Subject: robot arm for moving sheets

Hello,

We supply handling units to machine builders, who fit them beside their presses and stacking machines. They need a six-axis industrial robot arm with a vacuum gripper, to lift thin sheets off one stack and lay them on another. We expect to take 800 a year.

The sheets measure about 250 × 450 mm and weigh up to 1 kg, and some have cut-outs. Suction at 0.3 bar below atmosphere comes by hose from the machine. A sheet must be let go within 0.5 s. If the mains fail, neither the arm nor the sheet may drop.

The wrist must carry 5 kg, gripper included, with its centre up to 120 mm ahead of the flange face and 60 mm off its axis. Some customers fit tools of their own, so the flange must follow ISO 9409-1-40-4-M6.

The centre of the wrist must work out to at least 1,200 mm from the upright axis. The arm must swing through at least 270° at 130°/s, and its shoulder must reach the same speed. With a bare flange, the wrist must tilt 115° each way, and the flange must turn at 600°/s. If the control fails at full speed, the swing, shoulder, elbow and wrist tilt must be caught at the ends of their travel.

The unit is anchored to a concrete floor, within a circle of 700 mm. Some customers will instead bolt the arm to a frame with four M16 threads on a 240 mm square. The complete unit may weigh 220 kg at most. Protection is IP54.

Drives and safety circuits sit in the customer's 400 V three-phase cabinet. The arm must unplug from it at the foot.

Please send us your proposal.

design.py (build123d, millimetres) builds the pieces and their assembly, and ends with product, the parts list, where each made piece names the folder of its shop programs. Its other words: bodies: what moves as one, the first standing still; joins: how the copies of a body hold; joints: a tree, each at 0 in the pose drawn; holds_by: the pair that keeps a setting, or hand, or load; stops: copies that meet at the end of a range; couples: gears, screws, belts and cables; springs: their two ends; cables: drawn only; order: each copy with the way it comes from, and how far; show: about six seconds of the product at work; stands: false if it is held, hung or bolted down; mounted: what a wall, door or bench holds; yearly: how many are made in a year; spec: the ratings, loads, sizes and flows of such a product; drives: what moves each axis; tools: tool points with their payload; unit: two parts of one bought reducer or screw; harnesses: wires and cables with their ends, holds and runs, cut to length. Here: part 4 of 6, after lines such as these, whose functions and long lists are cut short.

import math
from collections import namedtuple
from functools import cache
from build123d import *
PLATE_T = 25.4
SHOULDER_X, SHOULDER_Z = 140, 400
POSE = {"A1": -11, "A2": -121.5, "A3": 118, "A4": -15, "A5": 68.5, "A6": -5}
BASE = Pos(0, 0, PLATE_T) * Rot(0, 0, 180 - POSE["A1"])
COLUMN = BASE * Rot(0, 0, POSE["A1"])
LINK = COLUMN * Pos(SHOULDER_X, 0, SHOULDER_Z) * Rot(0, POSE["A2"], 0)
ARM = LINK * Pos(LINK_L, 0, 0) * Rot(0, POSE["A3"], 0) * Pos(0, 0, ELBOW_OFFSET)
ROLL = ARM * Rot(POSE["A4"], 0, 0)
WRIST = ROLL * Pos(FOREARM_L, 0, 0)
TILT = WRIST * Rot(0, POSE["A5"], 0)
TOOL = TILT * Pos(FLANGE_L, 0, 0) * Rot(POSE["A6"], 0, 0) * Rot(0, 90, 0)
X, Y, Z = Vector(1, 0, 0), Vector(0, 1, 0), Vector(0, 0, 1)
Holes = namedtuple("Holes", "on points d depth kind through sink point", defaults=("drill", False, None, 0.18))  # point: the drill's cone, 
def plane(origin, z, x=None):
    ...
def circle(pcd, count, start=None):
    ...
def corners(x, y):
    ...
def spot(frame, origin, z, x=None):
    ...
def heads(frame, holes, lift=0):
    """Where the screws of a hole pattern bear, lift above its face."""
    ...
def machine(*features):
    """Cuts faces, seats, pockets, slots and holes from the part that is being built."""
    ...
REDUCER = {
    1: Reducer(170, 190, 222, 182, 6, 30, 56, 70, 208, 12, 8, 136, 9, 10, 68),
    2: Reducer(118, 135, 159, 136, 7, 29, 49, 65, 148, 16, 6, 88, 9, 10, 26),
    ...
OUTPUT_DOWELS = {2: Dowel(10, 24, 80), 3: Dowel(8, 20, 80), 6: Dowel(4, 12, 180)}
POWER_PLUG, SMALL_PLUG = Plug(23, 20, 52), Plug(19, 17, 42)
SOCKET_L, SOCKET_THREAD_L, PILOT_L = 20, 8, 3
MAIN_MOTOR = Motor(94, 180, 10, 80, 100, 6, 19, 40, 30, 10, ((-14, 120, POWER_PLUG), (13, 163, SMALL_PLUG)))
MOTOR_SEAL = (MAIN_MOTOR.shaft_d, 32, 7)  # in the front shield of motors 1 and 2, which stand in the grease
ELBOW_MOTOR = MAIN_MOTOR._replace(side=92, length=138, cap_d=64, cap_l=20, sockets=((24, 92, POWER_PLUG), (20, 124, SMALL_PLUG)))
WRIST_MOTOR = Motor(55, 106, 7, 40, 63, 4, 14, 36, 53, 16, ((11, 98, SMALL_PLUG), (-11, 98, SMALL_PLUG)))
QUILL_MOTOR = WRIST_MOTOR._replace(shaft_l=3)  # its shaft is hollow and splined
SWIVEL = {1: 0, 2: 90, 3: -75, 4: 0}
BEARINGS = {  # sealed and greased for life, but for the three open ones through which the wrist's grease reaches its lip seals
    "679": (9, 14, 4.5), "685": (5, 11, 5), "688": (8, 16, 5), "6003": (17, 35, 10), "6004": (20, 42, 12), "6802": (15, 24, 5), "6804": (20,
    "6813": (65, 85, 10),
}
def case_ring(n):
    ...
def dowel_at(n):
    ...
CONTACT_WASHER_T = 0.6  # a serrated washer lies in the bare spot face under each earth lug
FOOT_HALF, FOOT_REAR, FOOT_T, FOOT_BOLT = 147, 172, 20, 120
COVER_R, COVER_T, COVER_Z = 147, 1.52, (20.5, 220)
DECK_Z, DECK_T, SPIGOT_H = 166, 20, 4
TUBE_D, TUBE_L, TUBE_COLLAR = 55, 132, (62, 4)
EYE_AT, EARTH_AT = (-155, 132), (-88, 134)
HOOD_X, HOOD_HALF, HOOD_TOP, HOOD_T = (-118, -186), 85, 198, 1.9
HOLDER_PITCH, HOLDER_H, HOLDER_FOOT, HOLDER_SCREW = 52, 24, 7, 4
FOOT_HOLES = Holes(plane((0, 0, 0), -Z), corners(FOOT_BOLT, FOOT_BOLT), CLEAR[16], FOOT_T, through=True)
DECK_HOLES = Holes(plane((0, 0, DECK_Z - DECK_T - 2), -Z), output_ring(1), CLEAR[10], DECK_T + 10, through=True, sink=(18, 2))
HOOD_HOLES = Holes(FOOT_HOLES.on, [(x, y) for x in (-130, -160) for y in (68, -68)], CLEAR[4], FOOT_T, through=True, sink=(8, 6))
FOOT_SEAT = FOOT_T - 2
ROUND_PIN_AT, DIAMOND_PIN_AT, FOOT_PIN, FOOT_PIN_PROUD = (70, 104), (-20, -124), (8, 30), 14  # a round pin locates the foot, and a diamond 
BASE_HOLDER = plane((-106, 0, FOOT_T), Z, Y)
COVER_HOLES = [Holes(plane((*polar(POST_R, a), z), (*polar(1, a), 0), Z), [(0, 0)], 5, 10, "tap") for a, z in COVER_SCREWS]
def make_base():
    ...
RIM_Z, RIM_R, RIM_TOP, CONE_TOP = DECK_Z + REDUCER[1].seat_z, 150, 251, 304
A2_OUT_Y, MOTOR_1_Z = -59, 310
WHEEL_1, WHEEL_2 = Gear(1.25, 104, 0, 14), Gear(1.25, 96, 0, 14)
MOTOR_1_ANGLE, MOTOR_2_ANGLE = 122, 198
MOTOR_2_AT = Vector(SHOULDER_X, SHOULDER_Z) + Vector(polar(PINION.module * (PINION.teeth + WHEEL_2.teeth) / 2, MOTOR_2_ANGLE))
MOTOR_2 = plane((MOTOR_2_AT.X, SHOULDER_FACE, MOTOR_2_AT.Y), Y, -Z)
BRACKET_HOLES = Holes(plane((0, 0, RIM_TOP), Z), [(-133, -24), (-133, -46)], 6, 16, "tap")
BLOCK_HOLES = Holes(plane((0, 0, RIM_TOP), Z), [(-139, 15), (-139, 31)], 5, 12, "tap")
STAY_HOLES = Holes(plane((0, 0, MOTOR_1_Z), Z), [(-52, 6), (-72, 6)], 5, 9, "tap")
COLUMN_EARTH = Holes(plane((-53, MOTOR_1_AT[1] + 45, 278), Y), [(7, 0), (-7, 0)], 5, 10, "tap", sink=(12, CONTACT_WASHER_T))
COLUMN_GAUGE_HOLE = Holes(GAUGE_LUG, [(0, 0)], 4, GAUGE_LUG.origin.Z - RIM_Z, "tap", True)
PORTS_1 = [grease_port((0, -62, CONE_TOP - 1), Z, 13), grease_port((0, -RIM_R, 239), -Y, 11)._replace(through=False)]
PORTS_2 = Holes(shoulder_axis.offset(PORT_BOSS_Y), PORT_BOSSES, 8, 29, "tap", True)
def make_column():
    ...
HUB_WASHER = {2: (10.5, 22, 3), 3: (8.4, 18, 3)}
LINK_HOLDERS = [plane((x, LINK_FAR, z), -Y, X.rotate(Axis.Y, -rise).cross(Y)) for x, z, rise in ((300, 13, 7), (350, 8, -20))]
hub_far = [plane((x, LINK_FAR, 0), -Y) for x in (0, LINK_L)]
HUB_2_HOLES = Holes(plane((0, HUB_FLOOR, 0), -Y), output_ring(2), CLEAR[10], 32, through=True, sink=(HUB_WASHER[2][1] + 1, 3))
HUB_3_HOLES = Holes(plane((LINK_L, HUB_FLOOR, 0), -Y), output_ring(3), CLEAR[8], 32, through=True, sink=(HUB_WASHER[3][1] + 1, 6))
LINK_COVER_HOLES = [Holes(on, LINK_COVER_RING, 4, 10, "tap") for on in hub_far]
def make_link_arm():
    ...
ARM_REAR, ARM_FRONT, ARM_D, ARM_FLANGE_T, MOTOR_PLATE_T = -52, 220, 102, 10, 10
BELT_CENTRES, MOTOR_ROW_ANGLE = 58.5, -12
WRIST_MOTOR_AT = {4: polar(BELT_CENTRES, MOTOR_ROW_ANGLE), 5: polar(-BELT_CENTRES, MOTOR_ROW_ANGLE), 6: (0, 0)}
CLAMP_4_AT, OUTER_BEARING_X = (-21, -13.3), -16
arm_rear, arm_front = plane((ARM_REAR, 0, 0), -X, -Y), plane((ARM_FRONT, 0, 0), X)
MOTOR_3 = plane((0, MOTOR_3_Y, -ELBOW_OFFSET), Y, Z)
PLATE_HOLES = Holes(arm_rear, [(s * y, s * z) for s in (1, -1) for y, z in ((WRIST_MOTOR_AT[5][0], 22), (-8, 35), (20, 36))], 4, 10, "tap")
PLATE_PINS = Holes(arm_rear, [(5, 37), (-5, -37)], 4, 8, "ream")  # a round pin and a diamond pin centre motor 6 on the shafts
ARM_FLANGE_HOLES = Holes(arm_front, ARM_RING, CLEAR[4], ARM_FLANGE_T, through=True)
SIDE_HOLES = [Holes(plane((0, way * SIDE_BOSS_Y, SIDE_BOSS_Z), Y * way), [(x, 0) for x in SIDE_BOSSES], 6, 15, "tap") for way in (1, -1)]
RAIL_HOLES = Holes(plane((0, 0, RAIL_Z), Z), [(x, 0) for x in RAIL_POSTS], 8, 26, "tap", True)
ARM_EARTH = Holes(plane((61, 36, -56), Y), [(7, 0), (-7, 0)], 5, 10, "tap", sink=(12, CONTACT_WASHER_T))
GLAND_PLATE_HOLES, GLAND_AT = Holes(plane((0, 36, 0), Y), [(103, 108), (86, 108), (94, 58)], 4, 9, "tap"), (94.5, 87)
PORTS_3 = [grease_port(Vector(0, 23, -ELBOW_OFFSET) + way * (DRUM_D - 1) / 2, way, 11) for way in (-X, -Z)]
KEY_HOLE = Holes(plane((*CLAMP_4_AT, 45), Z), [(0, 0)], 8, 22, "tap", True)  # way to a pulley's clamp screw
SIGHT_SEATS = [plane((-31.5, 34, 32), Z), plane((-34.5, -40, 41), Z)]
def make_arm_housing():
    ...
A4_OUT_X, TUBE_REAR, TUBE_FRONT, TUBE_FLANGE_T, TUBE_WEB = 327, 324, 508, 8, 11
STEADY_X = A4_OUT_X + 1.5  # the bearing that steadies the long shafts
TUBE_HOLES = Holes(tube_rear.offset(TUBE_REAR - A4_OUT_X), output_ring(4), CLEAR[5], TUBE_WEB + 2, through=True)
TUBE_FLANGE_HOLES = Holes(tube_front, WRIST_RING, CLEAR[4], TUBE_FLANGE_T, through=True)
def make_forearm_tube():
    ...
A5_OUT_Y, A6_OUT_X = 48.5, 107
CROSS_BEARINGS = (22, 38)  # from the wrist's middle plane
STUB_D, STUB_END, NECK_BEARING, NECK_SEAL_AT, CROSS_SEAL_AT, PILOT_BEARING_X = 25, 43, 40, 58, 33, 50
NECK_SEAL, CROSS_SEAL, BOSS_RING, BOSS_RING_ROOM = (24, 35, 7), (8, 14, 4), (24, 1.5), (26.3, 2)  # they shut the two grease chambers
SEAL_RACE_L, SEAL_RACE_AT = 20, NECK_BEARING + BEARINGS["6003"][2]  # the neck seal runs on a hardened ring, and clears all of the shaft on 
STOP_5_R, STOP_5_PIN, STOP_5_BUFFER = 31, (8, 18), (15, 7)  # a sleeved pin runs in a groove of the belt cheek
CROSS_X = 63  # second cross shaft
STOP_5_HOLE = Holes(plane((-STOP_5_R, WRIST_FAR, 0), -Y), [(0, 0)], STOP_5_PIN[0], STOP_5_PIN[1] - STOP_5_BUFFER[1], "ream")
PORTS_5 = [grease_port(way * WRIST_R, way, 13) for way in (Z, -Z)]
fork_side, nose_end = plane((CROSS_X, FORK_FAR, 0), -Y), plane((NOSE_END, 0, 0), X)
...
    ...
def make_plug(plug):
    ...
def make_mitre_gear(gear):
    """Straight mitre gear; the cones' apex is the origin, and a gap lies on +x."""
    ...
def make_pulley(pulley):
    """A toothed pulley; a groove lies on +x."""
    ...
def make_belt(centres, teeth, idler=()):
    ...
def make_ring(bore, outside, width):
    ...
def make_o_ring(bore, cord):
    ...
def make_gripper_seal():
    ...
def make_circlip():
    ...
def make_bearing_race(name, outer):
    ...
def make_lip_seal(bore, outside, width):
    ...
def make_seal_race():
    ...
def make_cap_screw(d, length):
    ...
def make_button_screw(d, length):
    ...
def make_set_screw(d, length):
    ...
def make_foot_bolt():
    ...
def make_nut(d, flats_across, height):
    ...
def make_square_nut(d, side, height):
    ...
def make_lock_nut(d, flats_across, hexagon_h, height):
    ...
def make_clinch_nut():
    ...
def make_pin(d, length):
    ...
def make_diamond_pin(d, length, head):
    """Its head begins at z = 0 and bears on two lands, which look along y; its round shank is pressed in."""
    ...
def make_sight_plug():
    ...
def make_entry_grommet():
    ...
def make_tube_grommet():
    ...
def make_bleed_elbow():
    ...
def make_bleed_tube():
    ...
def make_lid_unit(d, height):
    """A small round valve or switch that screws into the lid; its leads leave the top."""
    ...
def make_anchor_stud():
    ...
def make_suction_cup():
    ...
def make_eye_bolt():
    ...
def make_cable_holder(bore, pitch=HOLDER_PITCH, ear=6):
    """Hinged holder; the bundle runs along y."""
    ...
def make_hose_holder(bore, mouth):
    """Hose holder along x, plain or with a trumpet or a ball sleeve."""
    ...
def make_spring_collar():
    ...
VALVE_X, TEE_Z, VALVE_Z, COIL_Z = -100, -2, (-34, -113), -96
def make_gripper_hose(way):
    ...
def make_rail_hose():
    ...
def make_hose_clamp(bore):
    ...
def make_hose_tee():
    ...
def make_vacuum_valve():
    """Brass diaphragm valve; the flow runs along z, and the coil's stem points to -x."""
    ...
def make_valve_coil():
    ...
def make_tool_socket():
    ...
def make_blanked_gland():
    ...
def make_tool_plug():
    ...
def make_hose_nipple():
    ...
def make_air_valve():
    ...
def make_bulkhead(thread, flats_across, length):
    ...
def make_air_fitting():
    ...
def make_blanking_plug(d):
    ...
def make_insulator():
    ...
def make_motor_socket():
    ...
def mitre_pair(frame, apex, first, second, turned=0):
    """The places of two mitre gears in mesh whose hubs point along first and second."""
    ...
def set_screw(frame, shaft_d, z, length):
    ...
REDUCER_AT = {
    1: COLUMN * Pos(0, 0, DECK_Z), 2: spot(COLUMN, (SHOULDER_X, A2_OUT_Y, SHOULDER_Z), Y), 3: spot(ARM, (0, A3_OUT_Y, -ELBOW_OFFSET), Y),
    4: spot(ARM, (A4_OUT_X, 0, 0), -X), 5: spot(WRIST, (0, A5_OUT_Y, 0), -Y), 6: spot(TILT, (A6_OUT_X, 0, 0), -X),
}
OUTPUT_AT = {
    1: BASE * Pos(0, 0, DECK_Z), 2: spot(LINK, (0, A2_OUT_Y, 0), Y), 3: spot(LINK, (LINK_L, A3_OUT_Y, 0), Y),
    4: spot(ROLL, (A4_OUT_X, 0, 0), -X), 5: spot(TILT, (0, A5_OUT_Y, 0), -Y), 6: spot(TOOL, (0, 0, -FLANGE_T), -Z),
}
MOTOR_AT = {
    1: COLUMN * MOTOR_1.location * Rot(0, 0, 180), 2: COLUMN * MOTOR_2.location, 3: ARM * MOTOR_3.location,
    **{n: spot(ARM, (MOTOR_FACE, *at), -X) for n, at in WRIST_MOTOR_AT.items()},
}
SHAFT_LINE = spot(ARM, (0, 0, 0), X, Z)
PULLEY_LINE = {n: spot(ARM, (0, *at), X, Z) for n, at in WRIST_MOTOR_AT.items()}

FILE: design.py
CLAMPED_PULLEYS = [(SHAFT_LINE, PULLEY_4), (SHAFT_LINE, PULLEY_5), (PULLEY_LINE[4], MOTOR_PULLEY), (PULLEY_LINE[5], MOTOR_PULLEY)]
toward_motor_2 = Vector(MOTOR_2_AT.X - SHOULDER_X, 0, MOTOR_2_AT.Y - SHOULDER_Z)
ROTOR_AT = {
    1: MOTOR_AT[1] * Rot(0, 0, MOTOR_1_ANGLE + 180), 2: spot(COLUMN, MOTOR_2.origin, Y, -toward_motor_2), 3: spot(ARM, MOTOR_3.origin, Y),
    **{n: spot(ARM, (MOTOR_FACE, *at), -X, Z) for n, at in WRIST_MOTOR_AT.items()},
}
PINION_5_AT, WHEEL_5_AT = mitre_pair(WRIST, (0, 0, 0), -X, Y, POSE["A4"] - 90)
PINION_6_AT, CROSS_1_AT = mitre_pair(WRIST, (0, 0, 0), -X, -Y, POSE["A4"] + 90)
CROSS_2_AT, WHEEL_6_AT = mitre_pair(TILT, (CROSS_X, 0, 0), -Y, X)
INPUT_AT = {
    1: REDUCER_AT[1] * Rot(0, 0, MOTOR_1_ANGLE + 180 / WHEEL_1.teeth),
    2: spot(COLUMN, (SHOULDER_X, A2_OUT_Y, SHOULDER_Z), Y, toward_motor_2) * Rot(0, 0, 180 / WHEEL_2.teeth),
    3: REDUCER_AT[3], 4: spot(ARM, (A4_OUT_X, 0, 0), -X, Z),
    5: spot(WHEEL_5_AT, (0, 0, A5_OUT_Y), -Z), 6: spot(WHEEL_6_AT, (0, 0, A6_OUT_X - CROSS_X), -Z),
}
WHEEL_1_AT, WHEEL_2_AT = INPUT_AT[1] * Pos(0, 0, WHEEL_1_Z - DECK_Z), INPUT_AT[2] * Pos(0, 0, WHEEL_2_Y - A2_OUT_Y)
ARM_AXIS, CHEEK_AT = spot(ARM, (0, 0, 0), X), spot(TILT, (0, 0, 0), -Y)
MOTOR_PLATE_AT, IDLER_LINE = ARM_AXIS * Pos(0, 0, ARM_REAR), CHEEK_AT * Pos(*IDLER_AT)
AIR_VALVE = plane((-MAIN_MOTOR.side / 2, -14, 95), -X, -Y)
AIR_VALVE_HOLES = Holes(AIR_VALVE, [(10, 0), (-10, 0)], 4, 6, "tap")
AIR_VALVE_AT = MOTOR_AT[2] * AIR_VALVE.location
TRUNK_HOLDERS = [BASE * BASE_HOLDER.location, UPRIGHT_AT * TRUNK_HOLDER.location]
CONDUIT_HOLDERS = [OUTRIGGER_AT * LOOP_HOLDER.location, *(LINK * on.location for on in LINK_HOLDERS), ELBOW_BRACKET_AT * ELBOW_HOLDER.location]
INSULATORS = [on_panel(*INSULATOR_AT), INTERFACE_AT * Pos(*INTERFACE_STUD, BRACKET_T)]
SPARE_PORT_AT, TOOL_SOCKET_AT = (spot(INTERFACE_AT, (INTERFACE_W + BRACKET_T / 2, y, x - INTERFACE_W + BRACKET_T / 2), X, Z) for x, y in INTERFACE_PORTS)
AIR_PORTS, TOOL_PLUG_AT = [*(on_panel(*p) for p in AIR_AT), SPARE_PORT_AT], TOOL_SOCKET_AT * Pos(0, 0, 5)
VALVE_AT, FLIP = TOOL * Pos(VALVE_X, 0, 0), Rot(180, 0, 0)
NIPPLE_AT, COIL_AT = VALVE_AT * Pos(0, 0, VALVE_Z[1]) * FLIP, spot(VALVE_AT, (-33, 0, COIL_Z), -X, Z)
MOUTHS = {n: [MOTOR_AT[n] * on.location for on in socket_planes(motor, SWIVEL[min(n, 4)])] for n, motor in zip(MOTOR_AT, (MAIN_MOTOR, MAIN_MOTOR, ELBOW_MOTOR, *[WRIST_MOTOR] * 3))}
GUIDES = [*(BAR_AT * Pos(x, 0, 0) for x in GUIDE_X), BAR_AT * OUTER_GUIDE_HOLES.on.location * Rot(0, 0, 180)]


def make_axis_2_motor():
    with BuildPart() as part:
        add(make_motor(MAIN_MOTOR, SWIVEL[2]))
        machine(AIR_VALVE_HOLES)
    return part.part


def stop_screws(n):
    return heads(STOP_AT[n], STOP_SCREW_HOLES[n], -STOP_SCREW_HOLES[n].sink[1])


def case_screws(n):
    return [REDUCER_AT[n] * Pos(*p, REDUCER[n].head_z) * FLIP for p in case_ring(n)]


def output_dowel(n):
    return OUTPUT_AT[n] * Pos(*dowel_at(n), -OUTPUT_DOWELS[n].length / 2) * Rot(0, 0, OUTPUT_DOWELS[n].angle)


def motor_screws(n, motor):
    return [MOTOR_AT[n] * Pos(*p, motor.flange_t) for p in circle(motor.pcd, 4)]


PLACES = {
    "Floor plate": [BASE * Pos(0, 0, -PLATE_T)],
    "Anchor stud": [BASE * Pos(*p, ANCHOR_STUD[1] - PLATE_T) for p in ANCHORS[::2]],
    "Anchor washer": [BASE * Pos(*p) for p in ANCHORS[::2]],
    "Anchor nut": [BASE * Pos(*p, 4) for p in ANCHORS[::2]],
    "Locating pin": [BASE * Pos(*ROUND_PIN_AT, FOOT_PIN_PROUD - FOOT_PIN[1])],
    "Diamond pin": [spot(BASE, (*DIAMOND_PIN_AT, FOOT_PIN_PROUD), -Z, Vector(ROUND_PIN_AT) - Vector(DIAMOND_PIN_AT))],
    "Base": [BASE],
    "Foot washer": [BASE * Pos(*p, FOOT_SEAT) for p in FOOT_HOLES.points],
    "Foot bolt": [BASE * Pos(*p, FOOT_SEAT + 3) for p in FOOT_HOLES.points],
    "Eye bolt": [BASE * Pos(*EYE_AT, FOOT_T) * Rot(0, 0, 20)],
    "Earth screw": [BASE * Pos(*EARTH_AT, FOOT_T + 1)],
    "Near base cover": [BASE],
    "Far base cover": [BASE],
    "Base cover screw": [place for hole in COVER_HOLES for place in heads(BASE, hole, COVER_T)],
    "Connector hood": [HOOD_AT],
    "Box frame": [FRAME_AT],
    "Hood screw": heads(BASE, HOOD_HOLES, -HOOD_HOLES.sink[1]),
    "Entry grommet": [spot(BASE, (HOOD_X[0], 0, ENTRY_Z), -X)],
    "Stop plate": [STOP_AT[1]],
    "Stop plate screw": stop_screws(1),
    "Buffer": [STOP_AT[n] * seat for n in (1, 2) for seat in BUFFER_SEATS[n]],
    "Connector panel": [PANEL_AT],
    "Panel gasket": [PANEL_AT * Pos(0, 0, HOOD_T + (GASKET_ROOM - GASKET_T) / 2)],
    "Clinch nut": [place * Pos(0, 0, -HOOD_T) * FLIP for place in (*SOCKET_FIXINGS, PANEL_EARTH, *FRAME_FIXINGS)],
    "Panel screw": [on_panel(*p) for p in PANEL_SCREWS],
    "Panel earth screw": [EARTH_LUGS[0] * Pos(0, 0, 1)],
    "Roof earth screw": [ROOF_EARTH],
    "Roof earth nut": [EARTH_LUGS[1] * Pos(0, 0, 1)],
    "Motor socket": [on_panel(*X30_AT)],
    "Socket screw": [place * Pos(0, 0, 4) for place in SOCKET_FIXINGS],
    "Data socket": [on_panel(*X31_AT)],
    "Data socket nut": [on_panel(*X31_AT, -HOOD_T) * FLIP],
    "Air fitting": AIR_PORTS,
    "Air fitting nut": [place * Pos(0, 0, -t) * FLIP for place, t in zip(AIR_PORTS, (HOOD_T, HOOD_T, BRACKET_T))],
    "Air blanking plug": [AIR_PORTS[0] * Pos(0, 0, -10) * FLIP],
    "Tool socket": [TOOL_SOCKET_AT],
    "Tool socket nut": [TOOL_SOCKET_AT * Pos(0, 0, -BRACKET_T) * FLIP],
    "Tool plug": [TOOL_PLUG_AT],
    "Earth post": INSULATORS,
    "Earth post screw": [place * Pos(0, 0, -t) * FLIP for place, t in zip(INSULATORS, (HOOD_T, BRACKET_T))],
    "Earth terminal screw": [place * Pos(0, 0, 23.5) for place in INSULATORS],
    "Standoff": [on_panel(y, BOARD_Z + z) * FLIP for y, z in BOARD_HOLES],
    "Resolver board": [BOARD_AT],
    "Board screw": [BOARD_AT * Pos(*p, 1.6) for p in BOARD_HOLES],
    "Trunk holder": TRUNK_HOLDERS,
    "Trunk holder screw": [place * Pos(*p, HOLDER_FOOT) for place in TRUNK_HOLDERS for p in circle(HOLDER_PITCH, 2, 0)],
    "Cable tube": [OUTPUT_AT[1]],
    "Cable tube seal": [OUTPUT_AT[1] * Pos(0, 0, TUBE_RING_ROOM / 2 - TUBE_COLLAR[1])],
    "Tube grommet": [OUTPUT_AT[1] * Pos(0, 0, TUBE_L)],
    "Reducer 1 case": [REDUCER_AT[1]],
    "Reducer 1 output": [OUTPUT_AT[1]],
    "Reducer 1 input": [INPUT_AT[1]],
    "Output 1 screw": heads(BASE, DECK_HOLES, -DECK_HOLES.sink[1]),
    "Case 1 screw": case_screws(1),
    "Axis 1 wheel": [WHEEL_1_AT],
    "Wheel screw": heads(WHEEL_1_AT, WHEEL_1_HOLES, -WHEEL_1_HOLES.sink[1]),
    "Wheel 1 bearing outer": [WHEEL_1_AT * Pos(0, 0, WHEEL_1_BEARING_Z)],
    "Wheel 1 bearing inner": [WHEEL_1_AT * Pos(0, 0, WHEEL_1_BEARING_Z)],
    "Axis 1 seal": [COLUMN * Pos(0, 0, RIM_Z + 57)],
    "Column": [COLUMN],
    "Stop finger": [FINGER_AT],
    "Finger screw": heads(FINGER_AT, FINGER_SCREW_HOLES, -FINGER_SCREW_HOLES.sink[1]),
    "Shoulder stop": [STOP_AT[2]],
    "Shoulder stop screw": stop_screws(2),
    "Column gauge cap": heads(COLUMN, COLUMN_GAUGE_HOLE),
    "Grease plug": [place for frame, ports in ((COLUMN, [*PORTS_1, PORTS_2]), (ARM, PORTS_3), (WRIST, PORTS_5), (TILT, [PORT_6])) for port in ports for place in heads(frame, port, -1)],
    "Motor 1": [MOTOR_AT[1]],
    "Rotor 1": [ROTOR_AT[1]],
    "Motor 1 screw": motor_screws(1, MAIN_MOTOR),
    "Motor 2": [MOTOR_AT[2]],
    "Rotor 2": [ROTOR_AT[2]],
    "Motor 2 screw": motor_screws(2, MAIN_MOTOR),
    "Motor shaft seal": [MOTOR_AT[n] * Pos(0, 0, -PILOT_L) for n in (1, 2)],
    "Motor pinion": [ROTOR_AT[1], ROTOR_AT[2]],
    "Pinion set screw": [set_screw(ROTOR_AT[n], MAIN_MOTOR.shaft_d, PINION_SCREW.on.origin.Z, 6) for n in (1, 2)],
    "Air valve": [AIR_VALVE_AT],
    "Air valve screw": heads(MOTOR_AT[2], AIR_VALVE_HOLES, 16),
    "Cable block": [COLUMN * Pos(0, 0, RIM_TOP)],
    "Cable block screw": heads(COLUMN, BLOCK_HOLES, BLOCK_H - BLOCK_SCREW_HOLES.sink[1]),
    "Outrigger": [OUTRIGGER_AT],
    "Upright": [UPRIGHT_AT],
    "Upright screw": heads(COLUMN, BRACKET_HOLES, OUTRIGGER_T + STAY_T),
    "Axis stay": [AXIS_STAY_AT],
    "Axis stay screw": heads(COLUMN, STAY_HOLES, STAY_T),
    "Axis holder": [AXIS_STAY_AT * AXIS_HOLDER_HOLES.on.location],
    "Axis holder screw": heads(AXIS_STAY_AT, AXIS_HOLDER_HOLES, HOLDER_FOOT),
    "Conduit holder": CONDUIT_HOLDERS[2:],
    "Sleeve holder": CONDUIT_HOLDERS[:2],
    "Conduit holder screw": [place * Pos(*p, HOLDER_FOOT) for place in CONDUIT_HOLDERS for p in circle(HOLDER_PITCH, 2, 0)],
    "Reducer 2 case": [REDUCER_AT[2]],
    "Reducer 2 output": [OUTPUT_AT[2]],
    "Reducer 2 input": [INPUT_AT[2]],
    "Case 2 screw": case_screws(2),
    "Output 2 screw": heads(LINK, HUB_2_HOLES, HUB_WASHER[2][2] - HUB_2_HOLES.sink[1]),
    "Output 2 washer": heads(LINK, HUB_2_HOLES, -HUB_2_HOLES.sink[1]),
    "Output 2 dowel": [output_dowel(2)],
    "Axis 2 wheel": [WHEEL_2_AT],
    "Wheel set screw": [set_screw(WHEEL_2_AT, WHEEL_2_BORE, WHEEL_2_SCREW.on.origin.Z, 8)],
    "Wheel 2 bearing outer": [WHEEL_2_AT * Pos(0, 0, 28)],
    "Wheel 2 bearing inner": [WHEEL_2_AT * Pos(0, 0, 28)],
    "Link arm": [LINK],
    "Link cover": [LINK * on.location for on in hub_far],
    "Link cover screw": [place for holes in LINK_COVER_HOLES for place in heads(LINK, holes, LINK_COVER.t)],
    "Reducer 3 case": [REDUCER_AT[3]],
    "Reducer 3 output": [OUTPUT_AT[3]],
    "Reducer 3 input": [INPUT_AT[3]],
    "Case 3 screw": case_screws(3),
    "Output 3 screw": heads(LINK, HUB_3_HOLES, HUB_WASHER[3][2] - HUB_3_HOLES.sink[1]),
    "Output 3 washer": heads(LINK, HUB_3_HOLES, -HUB_3_HOLES.sink[1]),
    "Output 3 dowel": [output_dowel(3)],
    "Arm housing": [ARM],
    "Elbow stop": [STOP_AT[3]],
    "Elbow stop screw": stop_screws(3),
    "Elbow buffer": [STOP_AT[3] * seat for seat in BUFFER_SEATS[3]],
    "Gland plate": [ARM * GLAND_PLATE_HOLES.on.location],
    "Gland plate screw": heads(ARM, GLAND_PLATE_HOLES, GLAND_PLATE.t),
    "Spare gland": [ARM * GLAND_PLATE_HOLES.on.location * Pos(*GLAND_AT, GLAND_PLATE.t)],
    "Spare gland nut": [ARM * GLAND_PLATE_HOLES.on.location * Pos(*GLAND_AT) * FLIP],
    "Axis 3 seal": [MOTOR_AT[3] * Pos(0, 0, -14)],
    "Motor 3": [MOTOR_AT[3]],
    "Rotor 3": [ROTOR_AT[3]],
    "Motor 3 screw": motor_screws(3, ELBOW_MOTOR),
    "Key hole plug": heads(ARM, KEY_HOLE, -1),
    "Sight plug": [ARM * on.location for on in SIGHT_SEATS],
    "Gear housing": [ARM_AXIS],
    "Gear housing screw": [place * FLIP for place in heads(ARM, ARM_FLANGE_HOLES, -ARM_FLANGE_T)],
    "Reducer 4 case": [REDUCER_AT[4]],
    "Reducer 4 output": [OUTPUT_AT[4]],
    "Reducer 4 input": [INPUT_AT[4]],
    "Case 4 screw": case_screws(4),
    "Outer shaft": [SHAFT_LINE],
    "Input clamp screw": [INPUT_AT[4] * clamp_seat(INPUT_4_CLAMP).location],
    "Outer shaft bearing outer": [SHAFT_LINE * Pos(0, 0, OUTER_BEARING_X)],
    "Outer shaft bearing inner": [SHAFT_LINE * Pos(0, 0, OUTER_BEARING_X)],
    "Axis 4 pulley": [SHAFT_LINE],
    "Creep ring": [SHAFT_LINE * Pos(0, 0, CREEP_RING_X)],
    "Forearm tube": [ROLL],
    "Output 4 screw": [place * FLIP for place in heads(ROLL, TUBE_HOLES, -TUBE_WEB)],
    "Steady bearing outer": [SHAFT_LINE * Pos(0, 0, STEADY_X)],
    "Steady bearing inner": [SHAFT_LINE * Pos(0, 0, STEADY_X)],
    "Wrist housing": [WRIST],
    "Wrist screw": [place * FLIP for place in heads(ROLL, TUBE_FLANGE_HOLES, -TUBE_FLANGE_T)],
    "Middle shaft": [SHAFT_LINE],
    "Pinion shaft": [SHAFT_LINE],
    "Neck bearing outer": [PINION_5_AT * Pos(0, 0, NECK_BEARING)],
    "Neck bearing inner": [PINION_5_AT * Pos(0, 0, NECK_BEARING)],
    "Neck circlip": [PINION_5_AT * Pos(0, 0, NECK_BEARING + BEARINGS["6003"][2])],
    "Seal race": [PINION_5_AT * Pos(0, 0, SEAL_RACE_AT)],
    "Neck seal": [PINION_5_AT * Pos(0, 0, NECK_SEAL_AT)],
    "Middle shaft bearing outer": [SHAFT_LINE * Pos(0, 0, MIDDLE_BEARING_X)],
    "Middle shaft bearing inner": [SHAFT_LINE * Pos(0, 0, MIDDLE_BEARING_X)],
    "Axis 5 pulley": [SHAFT_LINE],
    "Axis 5 mitre pinion": [PINION_5_AT],
    "Axis 5 mitre wheel": [WHEEL_5_AT],
    "Inner shaft": [SHAFT_LINE],
    "Inner steady bearing outer": [SHAFT_LINE * Pos(0, 0, INNER_STEADY_X)],
    "Inner steady bearing inner": [SHAFT_LINE * Pos(0, 0, INNER_STEADY_X)],
    "Inner shaft bearing outer": [SHAFT_LINE * Pos(0, 0, PINION_SHAFT_END)],
    "Inner shaft bearing inner": [SHAFT_LINE * Pos(0, 0, PINION_SHAFT_END)],
    "Axis 6 mitre gear": [PINION_6_AT, CROSS_1_AT, CROSS_2_AT],
    "Axis 6 mitre wheel": [WHEEL_6_AT],
    "Mitre pin": [spot(place, (-MITRE_PIN[1] / 2, 0, MITRE_PIN_Z), X) for place in (PINION_6_AT, CROSS_1_AT, CROSS_2_AT, WHEEL_6_AT)],
    "Cross shaft": [CROSS_1_AT, CROSS_2_AT],
    "Wrist pulley": [CROSS_1_AT],
    "Flanged wrist pulley": [CROSS_2_AT],
    "Cross 1 bearing outer": [CROSS_1_AT * Pos(0, 0, CROSS_BEARINGS[1])],
    "Cross 1 bearing inner": [CROSS_1_AT * Pos(0, 0, CROSS_BEARINGS[1])],
    "Cross 2 bearing outer": [CROSS_2_AT * Pos(0, 0, CROSS_BEARINGS[1])],
    "Cross 2 bearing inner": [CROSS_2_AT * Pos(0, 0, CROSS_BEARINGS[1])],
    "Mitre bearing outer": [place * Pos(0, 0, CROSS_BEARINGS[0]) for place in (CROSS_1_AT, CROSS_2_AT)],
    "Mitre bearing inner": [place * Pos(0, 0, CROSS_BEARINGS[0]) for place in (CROSS_1_AT, CROSS_2_AT)],
    "Cross shaft seal": [place * Pos(0, 0, CROSS_SEAL_AT) for place in (CROSS_1_AT, CROSS_2_AT)],
    "Reducer 5 case": [REDUCER_AT[5]],
    "Reducer 5 output": [OUTPUT_AT[5]],
    "Reducer 5 input": [INPUT_AT[5]],
    "Case 5 screw": case_screws(5),
    "Wrist stop pin": heads(WRIST, STOP_5_HOLE, -STOP_5_HOLE.depth),
    "Wrist buffer": heads(WRIST, STOP_5_HOLE),
    "Fork": [TILT],
    "Output 5 screw": heads(TILT, FORK_RING_HOLES),
    "Oil plug": [*heads(TILT, OIL_HOLE), *heads(ARM_AXIS, PORT_4, -PORT_4.sink[1])],
    "Gauge cap": heads(TILT, GAUGE_HOLE, -GAUGE_HOLE.sink[1]),
    "Belt cheek": [CHEEK_AT],
    "Cheek seal": [TILT * fork_side.offset(-BOSS_RING_ROOM[1] / 2).location],
    "Cheek bearing outer": [CHEEK_AT * Pos(0, 0, BELT_CHEEK_Z[0])],
    "Cheek bearing inner": [CHEEK_AT * Pos(0, 0, BELT_CHEEK_Z[0])],
    "Cheek screw": heads(CHEEK_AT, CHEEK_SCREW_HOLES, -CHEEK_SCREW_HOLES.sink[1]),
    "Wrist belt": [CHEEK_AT * Pos(0, 0, WRIST_BELT_AT)],
    "Idler eccentric": [IDLER_LINE],
    "Idler bearing outer": [IDLER_LINE * Pos(0, 0, z) for z in (WRIST_BELT_AT - 5, WRIST_BELT_AT)],
    "Idler bearing inner": [IDLER_LINE * Pos(0, 0, z) for z in (WRIST_BELT_AT - 5, WRIST_BELT_AT)],
    "Idler screw": heads(IDLER_LINE, ECCENTRIC_HOLE, -ECCENTRIC_HOLE.sink[1]),
    "Belt cover": [CHEEK_AT * cheek_face.location],

    "Belt cover screw": heads(CHEEK_AT, BELT_COVER_HOLES, BELT_COVER.t),
    "Reducer 6 case": [REDUCER_AT[6]],
    "Reducer 6 output": [OUTPUT_AT[6]],
    "Output 6 plug": heads(OUTPUT_AT[6], ANVIL_PORT, -0.5),
    "Reducer 6 input": [INPUT_AT[6]],
    "Pilot bearing outer": [spot(TILT, (PILOT_BEARING_X, 0, 0), X)],
    "Pilot bearing inner": [spot(TILT, (PILOT_BEARING_X, 0, 0), X)],
    "Case 6 screw": case_screws(6),
    "Tool flange": [TOOL],
    "Output 6 screw": heads(TOOL, FLANGE_HOLES, -FLANGE_HOLES.sink[1]),
    "Output 6 dowel": [output_dowel(6)],
    "Arm belt": [spot(ARM, (BELT_X[n], 0, 0), X, (0, *WRIST_MOTOR_AT[n])) for n in (4, 5)],
    "Motor plate": [MOTOR_PLATE_AT],
    "Motor plate pin": heads(ARM, PLATE_PINS, -PLATE_PINS.depth)[:1],
    "Motor plate diamond pin": [spot(ARM * arm_rear.location, (*PLATE_PINS.points[1], PLATE_PINS.depth), -Z, Vector(PLATE_PINS.points[0]) - Vector(PLATE_PINS.points[1]))],
    "Motor plate screw": heads(ARM, PLATE_HOLES, MOTOR_PLATE_T - MOTOR_PLATE_CUTS[-1].sink[1]),
    "Motor 4": [MOTOR_AT[4]],
    "Rotor 4": [ROTOR_AT[4]],
    "Motor 4 screw": motor_screws(4, WRIST_MOTOR),
    "Motor 5": [MOTOR_AT[5]],
    "Rotor 5": [ROTOR_AT[5]],
    "Motor 5 screw": motor_screws(5, WRIST_MOTOR),
    "Motor nut": [MOTOR_PLATE_AT * slot.on.offset(-NUT_ROOM).location for slot in NUT_SLOTS],
    "Motor 6": [MOTOR_AT[6]],
    "Rotor 6": [ROTOR_AT[6]],
    "Motor 6 screw": motor_screws(6, WRIST_MOTOR),
    "Motor pulley": [PULLEY_LINE[4], PULLEY_LINE[5]],
    "Pulley clamp screw": [line * clamp_seat(pulley.clamp).location for line, pulley in CLAMPED_PULLEYS],
    "Power plug": [MOUTHS[n][0] for n in (1, 2, 3)],
    "Wrist power plug": [MOUTHS[n][0] for n in (4, 5, 6)],
    "Resolver plug": [MOUTHS[n][1] for n in MOUTHS],
    "Elbow bracket": [ELBOW_BRACKET_AT],
    "Interface plate": [INTERFACE_AT],
    "Interface screw": heads(INTERFACE_AT, INTERFACE_THREADS),
    "Side screw": [place for holes, t in zip(SIDE_HOLES, (BRACKET_T, STAY_T)) for place in heads(ARM, holes, t)],
    "Bonding washer": [*heads(COLUMN, COLUMN_EARTH, -CONTACT_WASHER_T), *heads(ARM, ARM_EARTH, -CONTACT_WASHER_T)],
    "Bonding screw": [*heads(COLUMN, COLUMN_EARTH, 1), *heads(ARM, ARM_EARTH, 1)],
    "Hose rail": [RAIL_AT],
    "Rail screw": heads(ARM, RAIL_HOLES, RAIL_T),
    "Holder bar": [BAR_AT],
    "Holder bar screw": [BAR_AT * Pos(*p, OUTRIGGER_T) for p in BAR_SCREWS],
    "Holder bar nut": [RAIL_AT * Pos(*p) * FLIP for p in BAR_SCREWS],
    "Trumpet holder": [GUIDES[0]],
    "Hose holder": [GUIDES[1]],
    "Ball holder": [GUIDES[2]],
    "Hose holder screw": [place * Pos(*p, HOLDER_FOOT) for place in GUIDES for p in circle(GUIDE_PITCH, 2)],
    "Rail hose": [ARM * Pos(0, 0, HOSE_Z)],
    "Hose joiner": [spot(ARM, (HOSE_JOINT_X - COLLAR_L / 2, 0, HOSE_Z), X)],
    "Supply cuff": [spot(ARM, (HOSE_JOINT_X, 0, HOSE_Z), -X)],
    "Spring collar": [spot(ARM, (SPRING_X[0], 0, HOSE_Z), -X)],
    "Return spring": [spot(ARM, (SPRING_X[0], 0, HOSE_Z), X)],
    "Tool pin": [TOOL * Pos(*TOOL_PIN.points[0], -7)],
    "Gripper yoke": [YOKE_AT],
    "Tool screw": heads(TOOL, TOOL_HOLES, BRACKET_T),
    "Gripper angle": [spot(TOOL, (0, way * ANGLE_Y, LID_Z), -Z, -Y * way) for way in (1, -1)],
    "Yoke screw": [spot(TOOL, (x, way * (YOKE_HALF + 1.5 * BRACKET_T), YOKE_BOLT[1]), Y * way) for x, way in corners(YOKE_BOLT[0], 1)],
    "Yoke nut": [spot(TOOL, (x, way * (YOKE_HALF - BRACKET_T / 2), YOKE_BOLT[1]), -Y * way) for x, way in corners(YOKE_BOLT[0], 1)],
    "Gripper lid": [TOOL * Pos(0, 0, LID_Z)],
    "Angle washer": [TOOL * Pos(*p, TRAY_Z) for p in corners(*ANGLE_SCREW)],
    "Angle screw": [TOOL * Pos(*p, TRAY_Z + 1) for p in corners(*ANGLE_SCREW)],
    "Angle nut": [TOOL * Pos(*p, LID_Z - BRACKET_T) * FLIP for p in corners(*ANGLE_SCREW)],
    "Hose spigot": [TOOL * Pos(0, y, LID_Z) for y in (PORT_Y, -PORT_Y)],
    "Spigot screw": [place for y in (PORT_Y, -PORT_Y) for place in heads(TOOL * Pos(0, y, LID_Z), SPIGOT_HOLES)],
    "Bleed elbow": [spot(TOOL, (*BLEED_AT, LID_Z), -Z, -X)],
    "Bleed tube": [spot(TOOL, (*BLEED_AT, LID_Z), -Z, -X)],
    "Bleed plug": [spot(TOOL, (*BLEED_AT, LID_Z), -Z, -X) * BLEED_END.location],
    "Vent valve": [spot(TOOL, (*VENT_AT, LID_Z), -Z)],
    "Vacuum switch": [spot(TOOL, (*SWITCH_AT, LID_Z), -Z)],
    "Gripper seal": [TOOL * Pos(0, 0, TRAY_Z + SEAL_GROOVE[1] / 2)],
    "Gripper tray": [TOOL * Pos(0, 0, TRAY_Z)],
    "Rim screw": [TOOL * Pos(*p, LID_Z) * FLIP for p in RIM_SCREWS],
    "Rim nut": [TOOL * Pos(*p, TRAY_Z + TRAY_T) for p in RIM_SCREWS],
    "Suction cup": [TOOL * Pos(*p, TRAY_Z + TRAY_T) for p in CUPS],
    "Near gripper hose": [TOOL],
    "Far gripper hose": [TOOL],
    "Hose tee": [VALVE_AT * Pos(0, 0, TEE_Z)],
    "Hose clip": [*(spot(TOOL, (0, y, LID_Z - 14), Z, Y * y) for y in (PORT_Y, -PORT_Y)), *(spot(VALVE_AT, (0, y, TEE_Z), Y * y, -X) for y in (31, -31))],
    "Vacuum valve": [VALVE_AT],
    "Valve coil": [COIL_AT],
    "Hose nipple": [NIPPLE_AT],
    "Hose cuff": [NIPPLE_AT * Pos(0, 0, 22)],
    "Cuff clip": [NIPPLE_AT * Pos(0, 0, 33) * Rot(0, 0, 180)],
}

if __name__ == "__main__":
    a_floor_plate = make_floor_plate()
    a_anchor_stud = make_anchor_stud()
    a_anchor_washer = make_ring(8.4, 23, 4)
    a_anchor_nut = make_nut(8, 13, 6.8)
    a_locating_pin = make_pin(*FOOT_PIN)
    a_diamond_pin = make_diamond_pin(*FOOT_PIN, FOOT_PIN_PROUD)
    a_base = make_base()
    a_foot_washer = make_ring(17, 30, 3)
    a_foot_bolt = make_foot_bolt()
    a_eye_bolt = make_eye_bolt()
    a_near_base_cover = make_near_base_cover()
    a_far_base_cover = make_far_base_cover()
    a_connector_hood = make_connector_hood()
    a_box_frame = make_box_frame()
    a_entry_grommet = make_entry_grommet()
    a_stop_plate = make_stop_plate()
    a_buffer = make_buffer()
    a_connector_panel = make_connector_panel()
    a_panel_gasket = make_panel_gasket()
    a_clinch_nut = make_clinch_nut()
    a_rim_nut = make_nut(4, 7, 3.2)
    a_motor_socket = make_motor_socket()
    a_data_socket = make_bulkhead(20, 25, 20)
    a_data_socket_nut = make_nut(20, 24, 3)
    a_air_fitting = make_air_fitting()
    a_air_fitting_nut = make_nut(14, 17, 4)
    a_tool_socket = make_tool_socket()
    a_tool_socket_nut = make_nut(16, 19, 3)
    a_tool_plug = make_tool_plug()
    a_earth_post = make_insulator()
    a_standoff = make_ring(3, 4.2, STANDOFF_L)
    a_resolver_board = make_resolver_board()
    a_trunk_holder = make_cable_holder(TRUNK_D)
    a_cable_tube = make_cable_tube()
    a_cable_tube_seal = make_o_ring(*TUBE_RING)
    a_tube_grommet = make_tube_grommet()
    a_reducer_1_case = make_reducer_case(1)
    a_reducer_1_output = make_reducer_output(1)
    a_reducer_1_input = make_reducer_input(1)
    a_axis_1_wheel = make_axis_1_wheel()
    a_wheel_1_bearing_outer = make_bearing_race("6813", True)
    a_wheel_1_bearing_inner = make_bearing_race("6813", False)
    a_axis_1_seal = make_lip_seal(55, 68, 8)
    a_column = make_column()
    a_stop_finger = make_stop_finger()
    a_shoulder_stop = make_shoulder_stop()
    a_motor_1 = make_motor(MAIN_MOTOR, SWIVEL[1])
    a_rotor_1 = make_rotor(MAIN_MOTOR)
    a_motor_2 = make_axis_2_motor()
    a_motor_pinion = make_motor_pinion()
    a_air_valve = make_air_valve()
    a_cable_block = make_cable_block()
    a_outrigger = make_outrigger()
    a_upright = make_upright()
    a_conduit_holder = make_cable_holder(CONDUIT_D)
    a_sleeve_holder = make_cable_holder(SLEEVE_D)
    a_reducer_2_case = make_reducer_case(2)
    a_reducer_2_output = make_reducer_output(2)
    a_reducer_2_input = make_reducer_input(2)
    a_axis_2_wheel = make_axis_2_wheel()
    a_wheel_2_bearing_outer = make_bearing_race("6004", True)
    a_wheel_2_bearing_inner = make_bearing_race("6004", False)
    a_link_arm = make_link_arm()
    a_link_cover = make_link_cover()
    a_reducer_3_case = make_reducer_case(3)
    a_reducer_3_output = make_reducer_output(3)
    a_reducer_3_input = make_reducer_input(3)
    a_arm_housing = make_arm_housing()
    a_elbow_stop = make_elbow_stop()
    a_gland_plate = make_gland_plate()
    a_spare_gland = make_blanked_gland()
    a_axis_3_seal = make_lip_seal(30, 42, 7)
    a_motor_3 = make_motor(ELBOW_MOTOR, SWIVEL[3])
    a_rotor_3 = make_rotor(ELBOW_MOTOR)
    a_sight_plug = make_sight_plug()
    a_gear_housing = make_gear_housing()
    a_reducer_4_case = make_reducer_case(4)
    a_reducer_4_output = make_reducer_output(4)
    a_reducer_4_input = make_reducer_input(4)
    a_outer_shaft = make_outer_shaft()
    a_outer_shaft_bearing_outer = make_bearing_race("6804", True)
    a_outer_shaft_bearing_inner = make_bearing_race("6804", False)
    a_axis_4_pulley = make_pulley(PULLEY_4)
    a_creep_ring = make_o_ring(*BOSS_RING)
    a_forearm_tube = make_forearm_tube()
    a_wrist_housing = make_wrist_housing()
    a_middle_shaft = make_middle_shaft()
    a_pinion_shaft = make_pinion_shaft()
    a_neck_bearing_outer = make_bearing_race("6003", True)
    a_neck_bearing_inner = make_bearing_race("6003", False)
    a_neck_circlip = make_circlip()
    a_neck_seal = make_lip_seal(*NECK_SEAL)
    a_middle_shaft_bearing_outer = make_bearing_race("6802", True)
    a_middle_shaft_bearing_inner = make_bearing_race("6802", False)
    a_axis_5_pulley = make_pulley(PULLEY_5)
    a_axis_5_mitre_pinion = make_mitre_gear(MITRE_5_PINION)
    a_axis_5_mitre_wheel = make_mitre_gear(MITRE_5_WHEEL)
    a_inner_shaft = make_inner_shaft()
    a_inner_steady_bearing_outer = make_bearing_race("679", True)
    a_inner_steady_bearing_inner = make_bearing_race("679", False)
    a_inner_shaft_bearing_outer = make_bearing_race("688", True)
    a_inner_shaft_bearing_inner = make_bearing_race("688", False)
    a_axis_6_mitre_gear = make_mitre_gear(MITRE_6)
    a_axis_6_mitre_wheel = make_mitre_gear(MITRE_6_OUT)
    a_mitre_pin = make_pin(*MITRE_PIN)
    a_cross_shaft = make_cross_shaft()
    a_wrist_pulley = make_pulley(WRIST_PULLEY)
    a_flanged_wrist_pulley = make_pulley(FLANGED_WRIST_PULLEY)
    a_cross_1_bearing_outer = make_bearing_race("688", True)
    a_cross_1_bearing_inner = make_bearing_race("688", False)
    a_cross_shaft_seal = make_lip_seal(*CROSS_SEAL)
    a_reducer_5_case = make_reducer_case(5)
    a_reducer_5_output = make_reducer_output(5)
    a_reducer_5_input = make_reducer_input(5)
    a_wrist_stop_pin = make_pin(*STOP_5_PIN)
    a_wrist_buffer = make_ring(STOP_5_PIN[0] - 0.2, *STOP_5_BUFFER)
    a_fork = make_fork()
    a_belt_cheek = make_belt_cheek()
    a_cheek_seal = make_o_ring(*BOSS_RING)
    a_cheek_bearing_outer = make_bearing_race("6805", True)
    a_cheek_bearing_inner = make_bearing_race("6805", False)
    a_wrist_belt = make_belt(CROSS_X, WRIST_TEETH, IDLER_AT)
    a_idler_eccentric = make_idler_eccentric()
    a_idler_bearing_outer = make_bearing_race("6802", True)
    a_idler_bearing_inner = make_bearing_race("6802", False)
    a_belt_cover = make_belt_cover()
    a_reducer_6_case = make_reducer_case(6)
    a_reducer_6_output = make_reducer_output(6)
    a_reducer_6_input = make_reducer_input(6)
    a_pilot_bearing_outer = make_bearing_race("685", True)
    a_pilot_bearing_inner = make_bearing_race("685", False)
    a_tool_flange = make_tool_flange()
    a_arm_belt = make_belt(BELT_CENTRES, ARM_TEETH)
    a_motor_plate = make_motor_plate()
    a_motor_plate_pin = make_pin(PLATE_PINS.d, 2 * PLATE_PINS.depth)
    a_motor_plate_diamond_pin = make_diamond_pin(PLATE_PINS.d, 2 * PLATE_PINS.depth, PLATE_PINS.depth)
    a_motor_4 = make_motor(WRIST_MOTOR, SWIVEL[4])
    a_rotor_4 = make_rotor(WRIST_MOTOR)
    a_motor_nut = make_square_nut(4, 7, 3.2)
    a_rotor_6 = make_rotor(QUILL_MOTOR)
    a_motor_pulley = make_pulley(MOTOR_PULLEY)
    a_power_plug = make_plug(POWER_PLUG)
    a_wrist_power_plug = make_plug(SMALL_PLUG)
    a_elbow_bracket = make_elbow_bracket()
    a_interface_plate = make_interface_plate()
    a_bonding_washer = make_ring(5.3, 10, CONTACT_WASHER_T)
    a_hose_rail = make_hose_rail()
    a_holder_bar = make_holder_bar()
    a_holder_bar_nut = make_nut(6, 10, 5.2)
    a_trumpet_holder = make_hose_holder(MAIN_HOSE_D + 0.6, "trumpet")
    a_hose_holder = make_hose_holder(MAIN_HOSE_D + 0.6, "plain")
    a_ball_holder = make_hose_holder(SUPPLY_HOSE_D + 6, "ball")
    a_rail_hose = make_rail_hose()
    a_hose_joiner = make_ring(26, 29 + HOSE_GRIP, COLLAR_L)
    a_supply_cuff = make_ring(29, SUPPLY_HOSE_D, COLLAR_L / 2)
    a_spring_collar = make_spring_collar()
    a_return_spring = make_return_spring()
    a_tool_pin = make_pin(6, 10)
    a_gripper_yoke = make_gripper_yoke()
    a_gripper_angle = make_gripper_angle()
    a_yoke_nut = make_lock_nut(5, 8, 4.7, 6.2)
    a_gripper_lid = make_gripper_lid()
    a_angle_washer = make_ring(5.7, 10, 1)
    a_hose_spigot = make_hose_spigot()
    a_bleed_elbow = make_bleed_elbow()
    a_bleed_tube = make_bleed_tube()
    a_gripper_seal = make_gripper_seal()
    a_gripper_tray = make_gripper_tray()
    a_suction_cup = make_suction_cup()
    a_near_gripper_hose = make_gripper_hose(1)
    a_far_gripper_hose = make_gripper_hose(-1)
    a_hose_tee = make_hose_tee()
    a_hose_clip = make_hose_clamp(31.5)
    a_vacuum_valve = make_vacuum_valve()
    a_valve_coil = make_valve_coil()
    a_hose_nipple = make_hose_nipple()
    a_hose_cuff = make_ring(29, 35, 20)
    a_cuff_clip = make_hose_clamp(35)
    a_seal_race = make_seal_race()
    a_motor_shaft_seal = make_lip_seal(*MOTOR_SEAL)
    a_output_2_dowel = make_diamond_pin(*OUTPUT_DOWELS[2][:2], OUTPUT_DOWELS[2].length / 2)
    a_output_2_washer = make_ring(*HUB_WASHER[2])
    a_output_3_dowel = make_diamond_pin(*OUTPUT_DOWELS[3][:2], OUTPUT_DOWELS[3].length / 2)
    a_output_3_washer = make_ring(*HUB_WASHER[3])
    a_output_6_dowel = make_pin(*OUTPUT_DOWELS[6][:2])
    a_air_blanking_plug = make_blanking_plug(8)
    a_elbow_buffer = make_elbow_buffer()
    a_axis_holder = make_cable_holder(TRUNK_D, STAY_PITCH, STAY_HALF - STAY_PITCH / 2)
    a_axis_stay = make_axis_stay()
    a_vacuum_switch = make_lid_unit(*SWITCH_SIZE)
    a_vent_valve = make_lid_unit(*VENT_SIZE)
    a_bleed_plug = make_blanking_plug(4)
    assembly = Compound(children=[
        *[place * a_floor_plate for place in PLACES["Floor plate"]],  # Floor plate
        *[place * a_anchor_stud for place in PLACES["Anchor stud"]],  # Anchor stud
        *[place * a_anchor_washer for place in PLACES["Anchor washer"]],  # Anchor washer
        *[place * a_anchor_nut for place in PLACES["Anchor nut"]],  # Anchor nut
        *[place * a_locating_pin for place in PLACES["Locating pin"]],  # Locating pin
        *[place * a_diamond_pin for place in PLACES["Diamond pin"]],  # Diamond pin
        *[place * a_base for place in PLACES["Base"]],  # Base
        *[place * a_foot_washer for place in PLACES["Foot washer"]],  # Foot washer
        *[place * a_foot_bolt for place in PLACES["Foot bolt"]],  # Foot bolt
        *[place * a_eye_bolt for place in PLACES["Eye bolt"]],  # Eye bolt
        *[place * make_cap_screw(6, 10) for place in PLACES["Earth screw"]],  # Earth screw
        *[place * a_near_base_cover for place in PLACES["Near base cover"]],  # Near base cover
        *[place * a_far_base_cover for place in PLACES["Far base cover"]],  # Far base cover
        *[place * make_button_screw(5, 10) for place in PLACES["Base cover screw"]],  # Base cover screw
        *[place * a_connector_hood for place in PLACES["Connector hood"]],  # Connector hood
        *[place * a_box_frame for place in PLACES["Box frame"]],  # Box frame
        *[place * make_cap_screw(4, 18) for place in PLACES["Hood screw"]],  # Hood screw
        *[place * a_entry_grommet for place in PLACES["Entry grommet"]],  # Entry grommet
        *[place * a_stop_plate for place in PLACES["Stop plate"]],  # Stop plate
        *[place * make_cap_screw(8, 25) for place in PLACES["Stop plate screw"]],  # Stop plate screw
        *[place * a_buffer for place in PLACES["Buffer"]],  # Buffer
        *[place * a_connector_panel for place in PLACES["Connector panel"]],  # Connector panel
        *[place * a_panel_gasket for place in PLACES["Panel gasket"]],  # Panel gasket
        *[place * a_clinch_nut for place in PLACES["Clinch nut"]],  # Clinch nut
        *[place * make_button_screw(4, 10) for place in PLACES["Panel screw"]],  # Panel screw
        *[place * make_cap_screw(4, 6) for place in PLACES["Panel earth screw"]],  # Panel earth screw
        *[place * make_button_screw(4, 10) for place in PLACES["Roof earth screw"]],  # Roof earth screw
        *[place * a_rim_nut for place in PLACES["Roof earth nut"]],  # Roof earth nut
        *[place * a_motor_socket for place in PLACES["Motor socket"]],  # Motor socket
        *[place * make_cap_screw(4, 10) for place in PLACES["Socket screw"]],  # Socket screw
        *[place * a_data_socket for place in PLACES["Data socket"]],  # Data socket
        *[place * a_data_socket_nut for place in PLACES["Data socket nut"]],  # Data socket nut
        *[place * a_air_fitting for place in PLACES["Air fitting"]],  # Air fitting
        *[place * a_air_fitting_nut for place in PLACES["Air fitting nut"]],  # Air fitting nut
        *[place * a_air_blanking_plug for place in PLACES["Air blanking plug"]],  # Air blanking plug
        *[place * a_tool_socket for place in PLACES["Tool socket"]],  # Tool socket
        *[place * a_tool_socket_nut for place in PLACES["Tool socket nut"]],  # Tool socket nut
        *[place * a_tool_plug for place in PLACES["Tool plug"]],  # Tool plug
        *[place * a_earth_post for place in PLACES["Earth post"]],  # Earth post
        *[place * make_button_screw(6, 10) for place in PLACES["Earth post screw"]],  # Earth post screw

        *[place * make_cap_screw(6, 10) for place in PLACES["Earth terminal screw"]],  # Earth terminal screw
        *[place * a_standoff for place in PLACES["Standoff"]],  # Standoff
        *[place * a_resolver_board for place in PLACES["Resolver board"]],  # Resolver board
        *[place * make_cap_screw(3, 10) for place in PLACES["Board screw"]],  # Board screw
        *[place * a_trunk_holder for place in PLACES["Trunk holder"]],  # Trunk holder
        *[place * make_cap_screw(4, 12) for place in PLACES["Trunk holder screw"]],  # Trunk holder screw
        *[place * a_cable_tube for place in PLACES["Cable tube"]],  # Cable tube
        *[place * a_cable_tube_seal for place in PLACES["Cable tube seal"]],  # Cable tube seal
        *[place * a_tube_grommet for place in PLACES["Tube grommet"]],  # Tube grommet
        *[place * a_reducer_1_case for place in PLACES["Reducer 1 case"]],  # Reducer 1 case
        *[place * a_reducer_1_output for place in PLACES["Reducer 1 output"]],  # Reducer 1 output
        *[place * a_reducer_1_input for place in PLACES["Reducer 1 input"]],  # Reducer 1 input
        *[place * make_cap_screw(10, 35) for place in PLACES["Output 1 screw"]],  # Output 1 screw
        *[place * make_cap_screw(8, 40) for place in PLACES["Case 1 screw"]],  # Case 1 screw
        *[place * a_axis_1_wheel for place in PLACES["Axis 1 wheel"]],  # Axis 1 wheel
        *[place * make_cap_screw(5, 16) for place in PLACES["Wheel screw"]],  # Wheel screw
        *[place * a_wheel_1_bearing_outer for place in PLACES["Wheel 1 bearing outer"]],  # Wheel 1 bearing outer
        *[place * a_wheel_1_bearing_inner for place in PLACES["Wheel 1 bearing inner"]],  # Wheel 1 bearing inner
        *[place * a_axis_1_seal for place in PLACES["Axis 1 seal"]],  # Axis 1 seal
        *[place * a_column for place in PLACES["Column"]],  # Column
        *[place * a_stop_finger for place in PLACES["Stop finger"]],  # Stop finger
        *[place * make_cap_screw(6, 55) for place in PLACES["Finger screw"]],  # Finger screw
        *[place * a_shoulder_stop for place in PLACES["Shoulder stop"]],  # Shoulder stop
        *[place * make_cap_screw(10, 25) for place in PLACES["Shoulder stop screw"]],  # Shoulder stop screw
        *[place * make_cap_screw(4, 6) for place in PLACES["Column gauge cap"]],  # Column gauge cap
        *[place * make_set_screw(8, 8) for place in PLACES["Grease plug"]],  # Grease plug
        *[place * a_motor_1 for place in PLACES["Motor 1"]],  # Motor 1
        *[place * a_rotor_1 for place in PLACES["Rotor 1"]],  # Rotor 1
        *[place * make_cap_screw(6, 20) for place in PLACES["Motor 1 screw"]],  # Motor 1 screw
        *[place * a_motor_2 for place in PLACES["Motor 2"]],  # Motor 2
        *[place * a_rotor_1 for place in PLACES["Rotor 2"]],  # Rotor 2
        *[place * make_cap_screw(6, 20) for place in PLACES["Motor 2 screw"]],  # Motor 2 screw
        *[place * a_motor_shaft_seal for place in PLACES["Motor shaft seal"]],  # Motor shaft seal
        *[place * a_motor_pinion for place in PLACES["Motor pinion"]],  # Motor pinion
        *[place * make_set_screw(5, 6) for place in PLACES["Pinion set screw"]],  # Pinion set screw
        *[place * a_air_valve for place in PLACES["Air valve"]],  # Air valve
        *[place * make_cap_screw(4, 20) for place in PLACES["Air valve screw"]],  # Air valve screw
        *[place * a_cable_block for place in PLACES["Cable block"]],  # Cable block
        *[place * make_cap_screw(5, 50) for place in PLACES["Cable block screw"]],  # Cable block screw
        *[place * a_outrigger for place in PLACES["Outrigger"]],  # Outrigger
        *[place * a_upright for place in PLACES["Upright"]],  # Upright
        *[place * make_cap_screw(6, 25) for place in PLACES["Upright screw"]],  # Upright screw
        *[place * a_axis_stay for place in PLACES["Axis stay"]],  # Axis stay
        *[place * make_cap_screw(5, 12) for place in PLACES["Axis stay screw"]],  # Axis stay screw
        *[place * a_axis_holder for place in PLACES["Axis holder"]],  # Axis holder
        *[place * make_cap_screw(4, 12) for place in PLACES["Axis holder screw"]],  # Axis holder screw
        *[place * a_conduit_holder for place in PLACES["Conduit holder"]],  # Conduit holder
        *[place * a_sleeve_holder for place in PLACES["Sleeve holder"]],  # Sleeve holder
        *[place * make_cap_screw(4, 12) for place in PLACES["Conduit holder screw"]],  # Conduit holder screw
        *[place * a_reducer_2_case for place in PLACES["Reducer 2 case"]],  # Reducer 2 case
        *[place * a_reducer_2_output for place in PLACES["Reducer 2 output"]],  # Reducer 2 output
        *[place * a_reducer_2_input for place in PLACES["Reducer 2 input"]],  # Reducer 2 input
        *[place * make_cap_screw(6, 35) for place in PLACES["Case 2 screw"]],  # Case 2 screw
